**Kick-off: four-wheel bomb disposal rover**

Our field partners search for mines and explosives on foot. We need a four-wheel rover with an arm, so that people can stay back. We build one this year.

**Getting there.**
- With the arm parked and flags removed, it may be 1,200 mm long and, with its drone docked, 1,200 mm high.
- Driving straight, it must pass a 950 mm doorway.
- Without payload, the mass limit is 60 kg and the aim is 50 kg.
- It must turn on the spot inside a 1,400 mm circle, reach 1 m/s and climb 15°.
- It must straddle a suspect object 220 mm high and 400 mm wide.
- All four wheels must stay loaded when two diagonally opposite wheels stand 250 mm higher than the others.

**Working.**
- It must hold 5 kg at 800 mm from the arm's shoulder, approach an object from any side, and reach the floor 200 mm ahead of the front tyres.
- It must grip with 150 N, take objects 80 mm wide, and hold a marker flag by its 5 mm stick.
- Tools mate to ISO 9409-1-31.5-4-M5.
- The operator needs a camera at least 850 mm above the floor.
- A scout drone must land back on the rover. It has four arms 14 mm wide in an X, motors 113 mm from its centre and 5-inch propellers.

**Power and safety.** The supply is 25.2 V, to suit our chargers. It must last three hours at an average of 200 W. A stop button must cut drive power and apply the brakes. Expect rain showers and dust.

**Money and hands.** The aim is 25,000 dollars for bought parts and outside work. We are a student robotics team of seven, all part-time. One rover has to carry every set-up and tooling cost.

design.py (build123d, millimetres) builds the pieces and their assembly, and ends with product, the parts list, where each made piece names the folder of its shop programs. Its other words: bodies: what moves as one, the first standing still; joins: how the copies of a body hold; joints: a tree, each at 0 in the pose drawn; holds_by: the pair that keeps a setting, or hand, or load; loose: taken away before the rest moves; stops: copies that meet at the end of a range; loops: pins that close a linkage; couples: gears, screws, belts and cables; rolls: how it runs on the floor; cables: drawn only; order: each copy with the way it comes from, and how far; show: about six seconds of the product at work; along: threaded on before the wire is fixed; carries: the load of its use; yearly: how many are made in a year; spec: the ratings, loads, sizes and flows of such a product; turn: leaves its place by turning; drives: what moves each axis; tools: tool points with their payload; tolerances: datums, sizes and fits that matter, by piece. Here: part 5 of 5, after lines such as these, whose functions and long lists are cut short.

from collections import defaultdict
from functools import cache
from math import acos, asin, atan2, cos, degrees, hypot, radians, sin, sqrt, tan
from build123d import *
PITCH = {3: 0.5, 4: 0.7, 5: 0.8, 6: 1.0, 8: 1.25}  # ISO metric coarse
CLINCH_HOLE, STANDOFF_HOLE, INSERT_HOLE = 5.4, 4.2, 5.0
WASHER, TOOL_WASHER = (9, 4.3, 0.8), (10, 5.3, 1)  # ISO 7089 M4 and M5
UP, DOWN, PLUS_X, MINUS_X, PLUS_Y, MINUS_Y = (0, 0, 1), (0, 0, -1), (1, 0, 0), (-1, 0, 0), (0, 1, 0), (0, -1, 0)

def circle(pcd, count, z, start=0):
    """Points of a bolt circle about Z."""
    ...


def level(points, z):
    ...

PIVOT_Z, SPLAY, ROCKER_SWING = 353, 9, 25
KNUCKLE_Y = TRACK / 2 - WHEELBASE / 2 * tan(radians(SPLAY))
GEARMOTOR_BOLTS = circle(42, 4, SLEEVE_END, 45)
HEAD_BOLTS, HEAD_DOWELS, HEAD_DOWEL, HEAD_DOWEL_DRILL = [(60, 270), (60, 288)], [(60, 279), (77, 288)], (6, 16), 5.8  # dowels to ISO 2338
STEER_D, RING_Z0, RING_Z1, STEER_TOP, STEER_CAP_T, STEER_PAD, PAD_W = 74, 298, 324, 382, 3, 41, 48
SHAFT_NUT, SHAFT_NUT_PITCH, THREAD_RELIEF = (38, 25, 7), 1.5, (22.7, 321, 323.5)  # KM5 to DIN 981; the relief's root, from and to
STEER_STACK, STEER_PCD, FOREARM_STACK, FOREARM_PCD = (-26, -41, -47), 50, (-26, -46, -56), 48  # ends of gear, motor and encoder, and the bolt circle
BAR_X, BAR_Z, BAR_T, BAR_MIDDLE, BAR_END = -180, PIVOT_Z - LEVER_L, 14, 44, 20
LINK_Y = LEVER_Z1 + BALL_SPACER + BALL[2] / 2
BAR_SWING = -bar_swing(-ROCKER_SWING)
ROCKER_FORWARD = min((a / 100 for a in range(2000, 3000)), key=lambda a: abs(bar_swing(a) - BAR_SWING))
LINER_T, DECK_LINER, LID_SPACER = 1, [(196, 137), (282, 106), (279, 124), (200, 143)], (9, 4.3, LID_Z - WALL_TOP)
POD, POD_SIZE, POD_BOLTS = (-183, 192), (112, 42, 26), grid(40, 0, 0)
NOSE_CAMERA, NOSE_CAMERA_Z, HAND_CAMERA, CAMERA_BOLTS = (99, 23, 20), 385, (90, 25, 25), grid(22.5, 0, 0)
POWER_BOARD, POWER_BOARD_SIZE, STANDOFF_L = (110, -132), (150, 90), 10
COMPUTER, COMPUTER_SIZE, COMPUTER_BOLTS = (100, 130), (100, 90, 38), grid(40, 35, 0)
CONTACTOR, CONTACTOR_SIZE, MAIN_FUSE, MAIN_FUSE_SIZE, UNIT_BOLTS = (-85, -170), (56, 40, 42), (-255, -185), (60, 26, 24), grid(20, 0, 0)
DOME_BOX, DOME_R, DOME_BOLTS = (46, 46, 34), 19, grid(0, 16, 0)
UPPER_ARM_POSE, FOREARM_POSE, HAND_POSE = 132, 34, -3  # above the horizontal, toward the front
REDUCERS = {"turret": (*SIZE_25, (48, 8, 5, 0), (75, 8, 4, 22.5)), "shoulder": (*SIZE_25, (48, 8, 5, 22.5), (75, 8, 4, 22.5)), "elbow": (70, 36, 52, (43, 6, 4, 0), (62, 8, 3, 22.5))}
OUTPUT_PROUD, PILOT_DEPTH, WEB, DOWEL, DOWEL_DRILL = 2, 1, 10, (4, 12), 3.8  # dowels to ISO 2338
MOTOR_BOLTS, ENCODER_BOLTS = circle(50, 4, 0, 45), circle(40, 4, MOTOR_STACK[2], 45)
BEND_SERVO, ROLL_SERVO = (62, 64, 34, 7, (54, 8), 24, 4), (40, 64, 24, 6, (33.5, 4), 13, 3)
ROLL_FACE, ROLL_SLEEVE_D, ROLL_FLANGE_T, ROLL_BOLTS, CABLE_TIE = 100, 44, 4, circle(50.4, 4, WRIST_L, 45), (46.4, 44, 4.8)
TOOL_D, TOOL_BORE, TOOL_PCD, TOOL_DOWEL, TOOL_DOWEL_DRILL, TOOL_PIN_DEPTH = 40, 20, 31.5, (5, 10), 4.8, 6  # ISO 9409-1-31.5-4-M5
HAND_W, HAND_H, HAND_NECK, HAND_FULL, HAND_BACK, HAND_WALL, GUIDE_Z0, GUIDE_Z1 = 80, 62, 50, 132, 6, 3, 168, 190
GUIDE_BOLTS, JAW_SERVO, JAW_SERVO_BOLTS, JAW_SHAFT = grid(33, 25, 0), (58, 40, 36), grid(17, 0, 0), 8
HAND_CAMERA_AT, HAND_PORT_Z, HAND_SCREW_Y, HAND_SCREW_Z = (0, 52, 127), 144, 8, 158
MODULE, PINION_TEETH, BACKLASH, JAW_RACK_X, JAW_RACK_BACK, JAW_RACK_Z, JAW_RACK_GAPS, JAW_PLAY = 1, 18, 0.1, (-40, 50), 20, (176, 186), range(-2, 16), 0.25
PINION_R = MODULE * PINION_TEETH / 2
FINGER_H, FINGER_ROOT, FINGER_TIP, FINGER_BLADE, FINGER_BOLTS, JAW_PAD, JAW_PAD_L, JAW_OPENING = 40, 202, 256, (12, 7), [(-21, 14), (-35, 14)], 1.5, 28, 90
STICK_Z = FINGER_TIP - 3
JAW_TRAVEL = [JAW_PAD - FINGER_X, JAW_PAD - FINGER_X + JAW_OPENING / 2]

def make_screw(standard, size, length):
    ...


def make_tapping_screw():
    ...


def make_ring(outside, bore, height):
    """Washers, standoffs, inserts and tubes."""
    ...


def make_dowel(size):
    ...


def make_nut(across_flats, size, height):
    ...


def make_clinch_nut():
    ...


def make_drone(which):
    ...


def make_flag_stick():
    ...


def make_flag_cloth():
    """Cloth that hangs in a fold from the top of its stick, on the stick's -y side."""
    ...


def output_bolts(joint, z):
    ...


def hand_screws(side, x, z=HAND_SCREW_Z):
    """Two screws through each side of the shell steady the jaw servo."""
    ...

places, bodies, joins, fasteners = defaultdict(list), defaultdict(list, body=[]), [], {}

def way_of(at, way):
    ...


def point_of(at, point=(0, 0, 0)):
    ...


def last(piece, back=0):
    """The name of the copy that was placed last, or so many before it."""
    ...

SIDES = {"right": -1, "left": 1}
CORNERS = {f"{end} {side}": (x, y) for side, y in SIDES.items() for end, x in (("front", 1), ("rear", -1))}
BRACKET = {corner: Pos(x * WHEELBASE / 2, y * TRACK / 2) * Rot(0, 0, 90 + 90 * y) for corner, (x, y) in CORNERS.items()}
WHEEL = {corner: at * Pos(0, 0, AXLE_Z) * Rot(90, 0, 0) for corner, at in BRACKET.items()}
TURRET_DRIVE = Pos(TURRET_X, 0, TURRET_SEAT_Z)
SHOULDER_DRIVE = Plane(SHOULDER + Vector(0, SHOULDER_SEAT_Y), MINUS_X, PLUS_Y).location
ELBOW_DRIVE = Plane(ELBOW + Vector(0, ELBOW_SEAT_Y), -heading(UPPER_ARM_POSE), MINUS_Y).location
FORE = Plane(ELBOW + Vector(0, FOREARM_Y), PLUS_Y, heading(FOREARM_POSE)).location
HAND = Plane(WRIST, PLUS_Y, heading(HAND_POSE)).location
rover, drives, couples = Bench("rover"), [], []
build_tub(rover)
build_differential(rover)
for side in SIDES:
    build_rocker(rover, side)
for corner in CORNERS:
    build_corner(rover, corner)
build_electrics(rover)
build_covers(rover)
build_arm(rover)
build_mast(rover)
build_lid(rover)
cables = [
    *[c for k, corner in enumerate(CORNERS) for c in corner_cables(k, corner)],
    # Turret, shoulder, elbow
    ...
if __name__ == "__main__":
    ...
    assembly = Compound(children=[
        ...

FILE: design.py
        *[at * make_drone("motor") for at in places["Drone motor"]],  # Drone motor
        *[at * make_drone("propeller") for at in places["Drone propeller"]],  # Drone propeller
        *[at * make_flag_stick() for at in places["Flag stick"]],  # Flag stick
        *[at * make_flag_cloth() for at in places["Flag"]],  # Flag
        *[at * make_clinch_nut() for at in places["Clinch nut"]],  # Clinch nut
        *[at * make_ring(STANDOFF_HOLE, 3, STANDOFF_L) for at in places["Standoff"]],  # Standoff
        *[at * make_ring(INSERT_HOLE, 4, -8) for at in places["Threaded insert"]],  # Threaded insert
        *[at * make_dowel(DOWEL) for at in places["Dowel"]],  # Dowel
        *[at * make_dowel(HEAD_DOWEL) for at in places["Bracket dowel"]],  # Bracket dowel
        *[at * make_dowel(TOOL_DOWEL) for at in places["Tool dowel"]],  # Tool dowel
        *[at * make_ring(*WASHER) for at in places["Washer"]],  # Washer
        *[at * make_ring(*TOOL_WASHER) for at in places["Tool washer"]],  # Tool washer
        *[at * make_ring(*LID_SPACER) for at in places["Lid spacer"]],  # Lid spacer
        *[at * make_nut(7, 4, 5) for at in places["Lock nut"]],  # Lock nut
        *[at * make_nut(13, 8, 8) for at in places["Link nut"]],  # Link nut
        *[at * make_ring(24, 8.4, 2) for at in places["Large washer"]],  # Large washer
        *[at * make_tapping_screw() for at in places["Tapping screw"]],  # Tapping screw
        *[at * make_screw("ISO7380", 3, 6) for at in places["Button screw M3x6"]],  # Button screw M3x6
        *[at * make_screw("ISO7380", 3, 8) for at in places["Button screw M3x8"]],  # Button screw M3x8
        *[at * make_screw("ISO7380", 3, 10) for at in places["Button screw M3x10"]],  # Button screw M3x10
        *[at * make_screw("ISO7380", 3, 12) for at in places["Button screw M3x12"]],  # Button screw M3x12
        *[at * make_screw("ISO7380", 3, 16) for at in places["Button screw M3x16"]],  # Button screw M3x16
        *[at * make_screw("ISO7380", 4, 8) for at in places["Button screw M4x8"]],  # Button screw M4x8
        *[at * make_screw("ISO7380", 4, 10) for at in places["Button screw M4x10"]],  # Button screw M4x10
        *[at * make_screw("ISO7380", 4, 12) for at in places["Button screw M4x12"]],  # Button screw M4x12
        *[at * make_screw("ISO7380", 4, 35) for at in places["Button screw M4x35"]],  # Button screw M4x35
        *[at * make_screw("ISO7380", 5, 10) for at in places["Button screw M5x10"]],  # Button screw M5x10
        *[at * make_screw("ISO7380", 5, 16) for at in places["Button screw M5x16"]],  # Button screw M5x16
        *[at * make_screw("ISO7380", 6, 12) for at in places["Button screw M6x12"]],  # Button screw M6x12
        *[at * make_screw("ISO7380", 8, 12) for at in places["Button screw M8x12"]],  # Button screw M8x12
        *[at * make_screw("ISO4762", 3, 6) for at in places["Cap screw M3x6"]],  # Cap screw M3x6
        *[at * make_screw("ISO4762", 3, 10) for at in places["Cap screw M3x10"]],  # Cap screw M3x10
        *[at * make_screw("ISO4762", 3, 12) for at in places["Cap screw M3x12"]],  # Cap screw M3x12
        *[at * make_screw("ISO4762", 3, 25) for at in places["Cap screw M3x25"]],  # Cap screw M3x25
        *[at * make_screw("ISO4762", 3, 35) for at in places["Cap screw M3x35"]],  # Cap screw M3x35
        *[at * make_screw("ISO4762", 3, 55) for at in places["Cap screw M3x55"]],  # Cap screw M3x55
        *[at * make_screw("ISO4762", 4, 8) for at in places["Cap screw M4x8"]],  # Cap screw M4x8
        *[at * make_screw("ISO4762", 4, 14) for at in places["Cap screw M4x14"]],  # Cap screw M4x14
        *[at * make_screw("ISO4762", 4, 18) for at in places["Cap screw M4x18"]],  # Cap screw M4x18
        *[at * make_screw("ISO4762", 4, 20) for at in places["Cap screw M4x20"]],  # Cap screw M4x20
        *[at * make_screw("ISO4762", 4, 25) for at in places["Cap screw M4x25"]],  # Cap screw M4x25
        *[at * make_screw("ISO4762", 4, 40) for at in places["Cap screw M4x40"]],  # Cap screw M4x40
        *[at * make_screw("ISO4762", 4, 55) for at in places["Cap screw M4x55"]],  # Cap screw M4x55
        *[at * make_screw("ISO4762", 4, 60) for at in places["Cap screw M4x60"]],  # Cap screw M4x60
        *[at * make_screw("ISO4762", 5, 14) for at in places["Cap screw M5x14"]],  # Cap screw M5x14
        *[at * make_screw("ISO4762", 5, 18) for at in places["Cap screw M5x18"]],  # Cap screw M5x18
        *[at * make_screw("ISO4762", 5, 20) for at in places["Cap screw M5x20"]],  # Cap screw M5x20
        *[at * make_screw("ISO4762", 5, 25) for at in places["Cap screw M5x25"]],  # Cap screw M5x25
        *[at * make_screw("ISO4762", 5, 65) for at in places["Cap screw M5x65"]],  # Cap screw M5x65
        *[at * make_screw("ISO4762", 6, 16) for at in places["Cap screw M6x16"]],  # Cap screw M6x16
        *[at * make_screw("ISO4762", 8, 25) for at in places["Cap screw M8x25"]],  # Cap screw M8x25

        *[at * make_screw("ISO10642", 3, 10) for at in places["Countersunk screw M3x10"]],  # Countersunk screw M3x10
        *[at * make_screw("ISO10642", 4, 12) for at in places["Countersunk screw M4x12"]],  # Countersunk screw M4x12
        *[at * make_screw("ISO10642", 4, 16) for at in places["Countersunk screw M4x16"]],  # Countersunk screw M4x16
        *[at * make_screw("ISO10642", 6, 16) for at in places["Countersunk screw M6x16"]],  # Countersunk screw M6x16
        *[at * make_screw("ISO4026", 3, 4) for at in places["Set screw M3x4"]],  # Set screw M3x4
    ])


def made(folder, material, finish, **words):
    return {"folder": folder, "material": material, "finish": finish, **words}


def bought(name, finish, grams, **words):
    return {"bought": name, "finish": finish, "grams": grams, **words}


def threads(size, way, points, depth):
    return [{"male": False, "d": size, "pitch": PITCH[size], "from": list(p), "to": [v - depth * w for v, w in zip(p, way)]} for p in points]


def hinge(name, on, moves, at, way, limits=None, **words):
    return {"name": name, "type": "hinge", "on": on, "moves": moves, "at": point_of(at), "axis": way_of(at, way), **({"range": limits} if limits else {}), **words}


ALLOY, SHEET_ALLOY, HARD_ALLOY, STAINLESS = "aluminium 6061-T6", "aluminium 5052-H32", "aluminium 7075-T6", "stainless steel 303"
WHITE, ORANGE, BARE, CARBON = "#f2f0ea paint", "#f2560f paint", "aluminium", "#161412 plastic"
WHITE_NYLON, ORANGE_NYLON = "#f4f4f4 plastic", "#f7650f plastic"
WHEEL_DRIVE = "brushless motor 24 V 150 W 3200 rpm, with Hall sensors, power-off brake and 36:1 planetary head"
ACTUATOR = "hollow-shaft servo actuator 24 V 40 W, strain wave size 17, 100:1, 16 N m, with absolute encoder"
FOREARM_DRIVE = "hollow-shaft servo actuator 24 V 40 W, strain wave size 17, 100:1, 16 N m, with power-off brake, multi-turn absolute encoder and CAN driver"
ARM_MOTOR = "flat hollow-shaft brushless motor 24 V 200 W 0.65 N m, with power-off brake and multi-turn encoder"
REDUCER = "strain wave reducer size {}, {} cup, {}:1, with sealed cross-roller bearing"
BEND_DRIVE = "servo actuator 24 V 40 W, strain wave size 17, 100:1, 16 N m, with output bearing, power-off brake, absolute encoder and CAN driver"
ROLL_DRIVE = "servo actuator 24 V 20 W, strain wave size 11, 100:1, 5 N m, with output bearing, power-off brake, multi-turn absolute encoder and CAN driver"
JAW_DRIVE = "self-locking worm gear servo 24 V 15 W, 5 N m, keyed 8 mm shaft, with absolute encoder and CAN driver"
STEER_BEARING = "sealed angular contact ball bearing 7005-B-2RS, 25 x 47 x 12"  # 40 degrees: back to back their load lines are 44 mm apart, for 400 N m of static tilt
DRONE = "ready-to-fly 5 inch camera quadcopter"
PANEL_THREAD = {"male": True, "d": 22, "pitch": 1, "from": [0, 0, 0], "to": [0, 0, -16]}
ELBOW_BEND, WRIST_BEND = UPPER_ARM_POSE - FOREARM_POSE, FOREARM_POSE - HAND_POSE

product = {
    "name": "Bomb disposal rover",
    "yearly": 1,  # a university team's prototype
    # "foam" is microcellular polyurethane in the tyres, and closed-cell EPDM sponge in gasket and battery pads
    # The 6805 bearings are the sealed kind, 2RS
    # Gasket, grommets, liners and filters keep out splashes and dust. What comes down the mast, the turret's sleeve or a steering shaft runs out by a drain below it.
    "pieces": {
        "Floor": made("floor", SHEET_ALLOY, WHITE),
        "Girder": made("girder", ALLOY, WHITE),
        "Cross tube": made("cross_tube", ALLOY, WHITE),
        "Arm plate": made("arm_plate", ALLOY, WHITE),
        "Side wall right": made("side_wall_right", SHEET_ALLOY, WHITE),
        "Side wall left": made("side_wall_left", SHEET_ALLOY, WHITE),
        "Tail wall": made("tail_wall", SHEET_ALLOY, WHITE),
        "Nose wall": made("nose_wall", SHEET_ALLOY, WHITE),
        "Cheek panel": made("cheek_panel", SHEET_ALLOY, WHITE),
        "Deck": made("deck", SHEET_ALLOY, WHITE),
        "Lid": made("lid", SHEET_ALLOY, WHITE),
        "Lid liner": made("lid_liner", "PC", "black plastic"),
        "Gasket": made("gasket", "foam", "light grey rubber"),
        "Mast stay": made("mast_stay", SHEET_ALLOY, WHITE),
        "Deck liner": made("deck_liner", "PC", "black plastic"),
        "Vent filter": made("vent_filter", "felt", "black"),
        "Battery pad": made("battery_pad", "foam", "black rubber"),
        "Stop rail": made("stop_rail", ALLOY, BARE),
        "Bar post": made("bar_post", STAINLESS, "stainless steel"),
        "Differential bar": made("differential_bar", ALLOY, BARE),
        "Bar stop": made("bar_stop", STAINLESS, "stainless steel"),
        "Wall plate": made("wall_plate", ALLOY, ORANGE),
        "Pivot housing": made("pivot_housing", ALLOY, BARE),
        "Pivot shaft": made("pivot_shaft", STAINLESS, "stainless steel"),
        "Rocker lever": made("rocker_lever", ALLOY, ORANGE),
        "Knuckle": made("knuckle", "PA12", ORANGE_NYLON),
        "Hub plate": made("hub_plate", ALLOY, BARE),
        "Link": made("link", ALLOY, ORANGE),
        "Ball spacer": made("ball_spacer", STAINLESS, "stainless steel"),
        "Tube socket": made("tube_socket", ALLOY, BARE),
        "Steering housing": made("steering_housing", ALLOY, BARE),
        "Steering cap": made("steering_cap", ALLOY, BARE),
        "Steering ring": made("steering_ring", ALLOY, BARE),
        "Steering spindle": made("steering_spindle", "stainless steel 420", "stainless steel"),
        "Bracket head": made("bracket_head", ALLOY, ORANGE),
        "Bracket cheek": made("bracket_cheek", ALLOY, ORANGE),
        "Bracket foot": made("bracket_foot", ALLOY, ORANGE),
        "Bracket spacer": made("bracket_spacer", ALLOY, BARE),
        "Motor sleeve": made("motor_sleeve", ALLOY, BARE),
        "Wheel hub": made("wheel_hub", ALLOY, BARE),
        "Bearing spacer": made("bearing_spacer", ALLOY, BARE),
        "Drive cap": made("drive_cap", HARD_ALLOY, BARE),
        "Rim": made("rim", "PA12", WHITE_NYLON),
        "Rim ring": made("rim_ring", ALLOY, WHITE),
        "Tyre": made("tyre", "foam", "black rubber"),
        "Battery strap": made("battery_strap", SHEET_ALLOY, BARE),
        "Card rack": made("card_rack", "PA12", WHITE_NYLON),
        "Card keeper": made("card_keeper", SHEET_ALLOY, BARE),
        "Driver card": made("driver_card", "FR4", "green"),
        "Power board": made("power_board", "FR4", "green"),
        "Mast foot": made("mast_foot", ALLOY, BARE),
        "Mast post": made("mast_post", ALLOY, BARE),
        "Mast tube": made("mast_tube", ALLOY, BARE),
        "Mast head": made("mast_head", "PA12", WHITE_NYLON),
        "Turret housing": made("turret_housing", ALLOY, BARE),
        "Cable sleeve": made("cable_sleeve", "stainless steel 304", "stainless steel"),
        "Sleeve plate": made("sleeve_plate", "PA6", "black plastic"),
        "Turntable": made("turntable", ALLOY, BARE),
        "Saddle": made("saddle", ALLOY, BARE),
        "Shoulder housing": made("shoulder_housing", ALLOY, BARE),
        "Motor guard": made("motor_guard", ALLOY, BARE),
        "Shoulder clamp": made("shoulder_clamp", ALLOY, ORANGE),
        "Clamp cover": made("clamp_cover", SHEET_ALLOY, ORANGE),
        "Elbow clamp": made("elbow_clamp", ALLOY, ORANGE),
        "Elbow housing": made("elbow_housing", ALLOY, BARE),
        "Elbow block": made("elbow_block", ALLOY, ORANGE),
        "Roll cage": made("roll_cage", ALLOY, BARE),
        "Roll spindle": made("roll_spindle", HARD_ALLOY, BARE),
        "Wrist yoke": made("wrist_yoke", ALLOY, ORANGE),
        "Wrist housing": made("wrist_housing", ALLOY, BARE),
        "Roll sleeve": made("roll_sleeve", ALLOY, BARE),
        "Tool flange": made("tool_flange", ALLOY, BARE),
        "Hand shell": made("hand_shell", "PA12", WHITE_NYLON),
        "Jaw guide": made("jaw_guide", "PA12", WHITE_NYLON),
        "Pinion": made("pinion", "steel C45", "blackened steel"),
        "Jaw rack": made("jaw_rack", "steel C45", "blackened steel"),
        "Finger": made("finger", "PA12", ORANGE_NYLON),
        "Jaw pad": made("jaw_pad", "rubber NBR", "black rubber"),
        "Pivot boss": made("pivot_boss", ALLOY, WHITE),
        "Seam rail": made("seam_rail", ALLOY, BARE),
        "Pivot spacer": made("pivot_spacer", ALLOY, BARE),
        "Knuckle sleeve": made("knuckle_sleeve", HARD_ALLOY, BARE),
        "Steering spacer": made("steering_spacer", STAINLESS, "stainless steel"),
        "Sleeve bush": made("sleeve_bush", "acetal (POM)", "black plastic"),
        "Tube spigot": made("tube_spigot", ALLOY, BARE),
        "Roll spacer": made("roll_spacer", ALLOY, BARE),
        "Rocker tube": bought("carbon fibre tube 35 x 31, 310 long", CARBON, 100, material="carbon fibre"),
        "Upper arm tube": bought("carbon fibre tube 32 x 28, 187 long", CARBON, 55, material="carbon fibre"),
        "Forearm tube": bought("carbon fibre tube 32 x 28, 229 long", CARBON, 66, material="carbon fibre"),
        "Bearing 7005 inner ring": bought(STEER_BEARING, "steel", 28),
        "Bearing 7005 outer ring": bought(STEER_BEARING, "steel", 50),
        "Bearing 6906 inner ring": bought("ball bearing 6906-2RS, 30 x 47 x 9", "steel", 17),
        "Bearing 6906 outer ring": bought("ball bearing 6906-2RS, 30 x 47 x 9", "steel", 32),
        "Bearing 6805 inner ring": {"bought": "BEARING 6805"},
        "Bearing 6805 outer ring": {"bought": "BEARING 6805"},
        "Bearing 6812 inner ring": bought("ball bearing 6812-2RS, 60 x 78 x 10", "steel", 35),
        "Bearing 6812 outer ring": bought("ball bearing 6812-2RS, 60 x 78 x 10", "steel", 70),
        "Circlip 25": bought("circlip DIN 471 25 x 1.2", "blackened steel", 2, material="spring steel", flexible=True),
        "Circlip 30": bought("circlip DIN 471 30 x 1.5", "blackened steel", 3, material="spring steel", flexible=True),
        "Circlip 60": bought("circlip DIN 471 60 x 2", "blackened steel", 13, material="spring steel", flexible=True),
        "Shaft nut": bought("slotted shaft nut KM5, M25 x 1.5", "steel", 28, threads=[{"male": False, "d": SHAFT_NUT[1], "pitch": SHAFT_NUT_PITCH, "from": [0, 0, 0], "to": [0, 0, SHAFT_NUT[2]]}]),
        "Lip seal": bought("shaft seal 65 x 80 x 8", "black rubber", 18, material="rubber NBR"),
        "Link bearing ball": bought("spherical plain bearing GE8C", "steel", 4),
        "Link bearing ring": bought("spherical plain bearing GE8C", "steel", 4),
        "Wall bush": bought("split grommet for a 14 mm hole and a 3 mm cable", "black rubber", 1, material="rubber NBR"),
        "Yoke bush": bought("split cable bush for a 10 mm hole", "black plastic", 1, material="PA6"),
        "Cap grommet": bought("split grommet for a 16 mm hole and a 5 mm cable", "black rubber", 1, material="rubber NBR"),
        "Eye grommet": bought("grommet for a 22 mm hole, 15.5 mm bore", "black rubber", 1, material="rubber NBR"),
        "Socket bush": bought("split cable bush for a 16 mm hole", "black plastic", 1, material="PA6"),
        "Cable tie": bought("cable tie 4.8 x 200", "black plastic", 1, material="PA6", flexible=True),
        "Cover bush": bought("push-in cable bush for a 24 mm hole", "black plastic", 1, material="PA6"),
        "Chin bush": bought("push-in cable bush for a 16 mm hole", "black plastic", 1, material="PA6"),
        "Bar bush": bought("flanged bush 16 x 20 x 16, faced to 14", "bronze", 14, material="sintered bronze"),
        "Wheel gearhead": bought(WHEEL_DRIVE, "steel", 380, threads=threads(4, UP, level(GEARMOTOR_BOLTS, 0), 10)),
        "Wheel shaft": bought(WHEEL_DRIVE, "steel", 130),
        "Wheel motor": bought(WHEEL_DRIVE, "black paint", 330),
        "Wheel brake": bought(WHEEL_DRIVE, "dark grey paint", 140),
        "Wheel plug": bought("sealed right-angle M16 hybrid motor plug, 3 x 20 A and eight signals", "zinc steel", 20),
        "Actuator gear": bought(ACTUATOR, "steel", 300, threads=threads(4, UP, circle(STEER_PCD, 4, 0), 11)),
        "Actuator shaft": bought(ACTUATOR, "steel", 110),
        "Actuator motor": bought(ACTUATOR, "black paint", 180),
        "Actuator encoder": bought(ACTUATOR, "black plastic", 30),
        "Forearm gear": bought(FOREARM_DRIVE, "steel", 300, threads=threads(4, UP, circle(FOREARM_PCD, 4, 0), 11)),
        "Forearm shaft": bought(FOREARM_DRIVE, "steel", 110),
        "Forearm motor": bought(FOREARM_DRIVE, "black paint", 260),
        "Forearm driver": bought(FOREARM_DRIVE, "black plastic", 40),
        "Motor stator": bought(ARM_MOTOR, "black paint", 250, threads=threads(4, UP, MOTOR_BOLTS, 8)),
        "Motor rotor": bought(ARM_MOTOR, "steel", 160),
        "Motor brake": bought(ARM_MOTOR, "black paint", 170),
        "Motor encoder": bought(ARM_MOTOR, "aluminium", 35, threads=threads(3, DOWN, ENCODER_BOLTS, 6)),
        "Sealing cap": bought("gearbox end cap VK 22 x 7", "black rubber", 3, material="rubber NBR"),
        "Turret reducer case": bought(REDUCER.format(25, "short", 100), "steel", 660),
        "Turret reducer flexspline": bought(REDUCER.format(25, "short", 100), "steel", 380, threads=threads(5, UP, output_bolts("turret", REDUCERS["turret"][1] + OUTPUT_PROUD), 12)),
        "Turret reducer wave generator": bought(REDUCER.format(25, "short", 100), "steel", 160),
        "Shoulder reducer case": bought(REDUCER.format(25, "short", 160), "steel", 660),
        "Shoulder reducer flexspline": bought(REDUCER.format(25, "short", 160), "steel", 380, threads=threads(5, UP, output_bolts("shoulder", REDUCERS["shoulder"][1] + OUTPUT_PROUD), 12)),
        "Shoulder reducer wave generator": bought(REDUCER.format(25, "short", 160), "steel", 160),
        "Elbow reducer case": bought(REDUCER.format(20, "standard", 160), "steel", 420),
        "Elbow reducer flexspline": bought(REDUCER.format(20, "standard", 160), "steel", 250, threads=threads(4, UP, output_bolts("elbow", REDUCERS["elbow"][1] + OUTPUT_PROUD), 12)),
        "Elbow reducer wave generator": bought(REDUCER.format(20, "standard", 160), "steel", 100),
        "Bend servo": bought(BEND_DRIVE, "black paint", 660, threads=threads(3, UP, circle(*BEND_SERVO[4], 0), 8)),
        "Bend servo flange": bought(BEND_DRIVE, "steel", 80, threads=threads(4, UP, circle(BEND_SERVO[5], 6, BEND_SERVO[3], 30), 9)),
        "Roll servo": bought(ROLL_DRIVE, "black paint", 290, threads=threads(3, UP, circle(*ROLL_SERVO[4], 0), 8)),
        "Roll servo flange": bought(ROLL_DRIVE, "steel", 40, threads=threads(3, UP, circle(ROLL_SERVO[5], 6, ROLL_SERVO[3], 30), 9)),
        "Jaw servo": bought(JAW_DRIVE, "black paint", 205, threads=threads(3, UP, JAW_SERVO_BOLTS, 8)
                            + [t for side in (1, -1) for t in threads(3, (side, 0, 0), hand_screws(side, JAW_SERVO[0] / 2, HAND_SCREW_Z - GUIDE_Z0), 7)]),
        "Jaw servo shaft": bought(JAW_DRIVE, "steel", 15),
        "Battery": bought("lithium-ion battery pack 25.2 V 30 Ah, with protection board and thermistor", "#2050a0 plastic", 4400),
        "Computer": bought("embedded vision computer 9-36 V 25 W with CAN, USB and inertial unit, in a finned case", "dark grey paint", 420, threads=threads(4, DOWN, COMPUTER_BOLTS, 7)),
        "Contactor": bought("contactor 100 A, coil 24 V 3 W", "black plastic", 190, threads=threads(4, DOWN, UNIT_BOLTS, 7)),
        "Main fuse": bought("MIDI fuse 60 A 32 V in its holder", "black plastic", 50, threads=threads(4, DOWN, UNIT_BOLTS, 7)),
        "Control fuse": bought("blade fuse 5 A 32 V in its holder", "black plastic", 15, threads=threads(4, DOWN, UNIT_BOLTS, 7)),
        "Brake resistor": bought("aluminium-housed resistor 4.7 ohm 150 W", "aluminium", 175),
        "Charge socket": bought("charge socket 30 V 10 A with dust cap, for a 22.3 mm hole", "black plastic", 30, threads=[PANEL_THREAD]),
        "Isolator": bought("battery isolator switch 100 A", "red plastic", 90, threads=[PANEL_THREAD]),
        "Stop button": bought("emergency stop button 22 mm, latching, normally closed, 24 V 3 A", "red plastic", 50, threads=[PANEL_THREAD]),
        "Panel nut": bought("panel nut M22 x 1", "black plastic", 3, threads=[{"male": False, "d": 22, "pitch": 1, "from": [0, 0, 0], "to": [0, 0, 4]}]),
        "Radio modem": bought("radio modem 900 MHz 5 V 3 W with built-in antenna", WHITE_NYLON, 110, threads=threads(3, DOWN, POD_BOLTS, 7)),
        "Satellite receiver": bought("satellite receiver 5 V 1 W with built-in antenna", WHITE_NYLON, 100, threads=threads(3, DOWN, POD_BOLTS, 7)),
        "Pod plug": bought("sealed USB plug", "#c04a30 plastic", 6),
        "Nose camera": bought("depth camera 99 x 23 x 20, USB 5 V 2 W", "aluminium", 66, threads=threads(3, DOWN, CAMERA_BOLTS, 6)),
        "Nose camera window": bought("depth camera 99 x 23 x 20, USB 5 V 2 W", "black plastic", 6),
        "Hand camera": bought("depth camera 90 x 25 x 25, USB 5 V 2 W", "aluminium", 66, threads=threads(3, DOWN, CAMERA_BOLTS, 6)),
        "Hand camera window": bought("depth camera 90 x 25 x 25, USB 5 V 2 W", "black plastic", 6),
        "Dome camera": bought("panoramic dome camera, USB 5 V 2 W", "grey plastic", 80, threads=threads(3, DOWN, DOME_BOLTS, 7)),
        "Dome": bought("panoramic dome camera, USB 5 V 2 W", "black plastic", 10),
        "Drone frame": bought(DRONE, "black plastic", 170),
        "Drone battery": bought(DRONE, "#601820 plastic", 170),
        "Drone motor": bought(DRONE, "#c02030 paint", 32),
        "Drone propeller": bought(DRONE, "black plastic", 4),
        "Flag stick": bought("hand flag on a stick", WHITE_NYLON, 7, prop=True),
        "Flag": bought("hand flag on a stick", "#e8201c", 3, material="fabric", prop=True),
        "Clinch nut": {"bought": "CLINCH M4"},
        "Standoff": {"bought": "STANDOFF M3x10"},
        "Threaded insert": {"bought": "INSERT M4x8"},
        "Dowel": {"bought": "ISO2338 4x12"},
        "Bracket dowel": {"bought": "ISO2338 6x16"},
        "Tool dowel": {"bought": "ISO2338 5x10"},
        "Washer": {"bought": "ISO7089 M4"},
        "Tool washer": {"bought": "ISO7089 M5"},
        "Lid spacer": bought("spacer ring 9 x 4.3 x 2", "aluminium", 0.3, material="aluminium 6061-T6"),
        "Lock nut": {"bought": "ISO10511 M4"},
        "Link nut": bought("lock nut DIN 985 M8", "zinc steel", 6, threads=threads(8, DOWN, [(0, 0, 0)], 8)),
        "Large washer": bought("washer ISO 7093 M8", "stainless steel", 6),
        "Tapping screw": {"bought": "TAPPING 2.9x9.5"},
        **fasteners,
    },
    "bodies": dict(bodies),
    "joins": joins,
    # Each wheel bracket is screwed together before coating, and its dowel holes are drilled and reamed through cheek and head at once; they stay a numbered set.
    "tolerances": {"together": [["Bracket head", "Bracket cheek"]]},
    "joints": [
        # The ground sets rockers and bar.
        *[hinge(f"rocker {side}", "body", f"rocker {side}", Pos(0, y * KNUCKLE_Y, PIVOT_Z), MINUS_Y, [-ROCKER_SWING, ROCKER_FORWARD], holds_by="load") for side, y in SIDES.items()],
        hinge("bar", "body", "bar", Pos(BAR_X, 0, BAR_Z), UP, [-BAR_SWING, BAR_SWING], holds_by="load"),
        *[{"name": f"link {side}", "type": "ball", "on": f"rocker {side}", "moves": f"link {side}", "at": [0, y * LINK_Y, BAR_Z], "axis": [0, 1, 0],
           "range": {"tilt": [-10, 10], "lean": [-10, 10], "turn": [-30, 30]}} for side, y in SIDES.items()],
        *[hinge(f"steer {corner}", f"rocker {corner.split()[1]}", f"bracket {corner}", at * Pos(0, 0, RING_Z1), UP, [-95, 95]) for corner, at in BRACKET.items()],
        *[hinge(f"wheel {corner}", f"bracket {corner}", f"wheel {corner}", Pos(at.position), PLUS_Y) for corner, at in WHEEL.items()],
        # The arm's ranges are the controller's, which must also keep hand and links clear of body, mast and wheels.
        hinge("turret", "body", "turret", TURRET_DRIVE, UP, [-135, 135]),
        hinge("shoulder", "turret", "upper arm", SHOULDER_DRIVE, UP, [UPPER_ARM_POSE - 165, UPPER_ARM_POSE]),
        hinge("elbow", "upper arm", "elbow", ELBOW_DRIVE, DOWN, [-ELBOW_BEND, 165 - ELBOW_BEND]),
        hinge("forearm roll", "elbow", "forearm", FORE, UP, [-180, 180]),
        hinge("wrist bend", "forearm", "wrist", HAND, PLUS_X, [-90 - WRIST_BEND, 90 - WRIST_BEND]),
        hinge("hand roll", "wrist", "hand", HAND * Pos(0, 0, ROLL_FACE), UP, [-180, 180]),
        hinge("turret rotor", "body", "turret rotor", TURRET_DRIVE, UP),
        hinge("shoulder rotor", "turret", "shoulder rotor", SHOULDER_DRIVE, UP),
        hinge("elbow rotor", "upper arm", "elbow rotor", ELBOW_DRIVE, DOWN),
        hinge("grip", "hand", "pinion", HAND * Pos(0, 0, JAW_RACK_Z[0]), UP, [degrees(t / PINION_R) for t in JAW_TRAVEL]),
        *[{"name": f"jaw {side}", "type": "slide", "on": "hand", "moves": f"jaw {side}", "at": point_of(HAND, (0, -y * FINGER_BOLTS[0][1], JAW_RACK_Z[0])), "axis": [0, y, 0], "range": JAW_TRAVEL} for side, y in SIDES.items()],
        # The flag is only gripped between both jaw pads
        {"name": "flag", "type": "slide", "on": "hand", "moves": "flag", "at": point_of(HAND, (0, 0, STICK_Z)), "axis": way_of(HAND, PLUS_Y), "range": [0, 50], "loose": True,
         "holds_by": ["Jaw pad-1", "Flag stick-1"]},
    ],
    "loops": [{"between": [f"link {side}", "bar"], "type": "ball", "at": [BAR_X, y * LINK_Y, BAR_Z], "axis": [0, 1, 0]} for side, y in SIDES.items()],
    "stops": [{"joint": "bar", "at": way * BAR_SWING, "between": ["Differential bar-1", f"Bar stop-{k}"]} for k, way in enumerate((1, -1, -1, 1), 1)]
             + [{"joint": f"jaw {side}", "at": JAW_TRAVEL[1], "between": [last("Cap screw M3x6", back), "Jaw guide-1"]} for back, side in zip((1, 0), SIDES)],
    "couples": [*couples, *[{"follows": f"jaw {side}", "drive": "grip", "ratio": radians(PINION_R), "between": [f"Jaw rack-{k}", "Pinion-1"]} for k, side in enumerate(SIDES, 1)]],
    "drives": [
        *drives,
        {"joint": "wrist bend", "by": ["Bend servo-1", "Bend servo flange-1"], "rated": 16, "peak": 37, "speed": 60, "brake": True},
        {"joint": "hand roll", "by": ["Roll servo-1", "Roll servo flange-1"], "rated": 5, "peak": 11, "speed": 90, "brake": True},
        {"joint": "grip", "by": ["Jaw servo-1", "Jaw servo shaft-1"], "rated": 5, "peak": 7, "speed": 48},
    ],
    "tools": [{"on": "Jaw guide-1", "at": point_of(HAND, (0, 0, FINGER_TIP - JAW_PAD_L / 2)), "payload_kg": 5}],
    "rolls": {"along": [1, 0, 0], "wheels": [[f"wheel {corner}", f"Tyre-{k}"] for k, corner in enumerate(CORNERS, 1)]},
    "cables": cables,
    "order": rover.steps,
    "show": [
        {"move": {"roll": 400}, "seconds": 1.2},
        {"move": {"turret": -25, "shoulder": 100, "elbow": -35, "wrist bend": -40}, "seconds": 1.4},
        {"move": {"forearm roll": 40, "hand roll": -90}, "seconds": 0.8},
        {"move": {"grip": 250}, "seconds": 0.5},
        {"move": {"grip": 0}, "seconds": 0.5},
        {"move": {"turret": 0, "shoulder": 0, "elbow": 0, "forearm roll": 0, "wrist bend": 0, "hand roll": 0}, "seconds": 1.2},
        {"move": {f"steer {corner}": -49 * x * y for corner, (x, y) in CORNERS.items()}, "seconds": 0.8},
    ],
    "carries": [{"on": ["Finger-1", "Finger-2"], "newtons": 50}],
    "spec": {"grams": 50000, "volts": 25.2, "watts": 200, "run_hours": 3,
             "work": [{"drive": "grip", "by": "motor", "out": "jaw right", "travel": JAW_OPENING / 2, "newtons": 150, "rated": 5000}]},
}
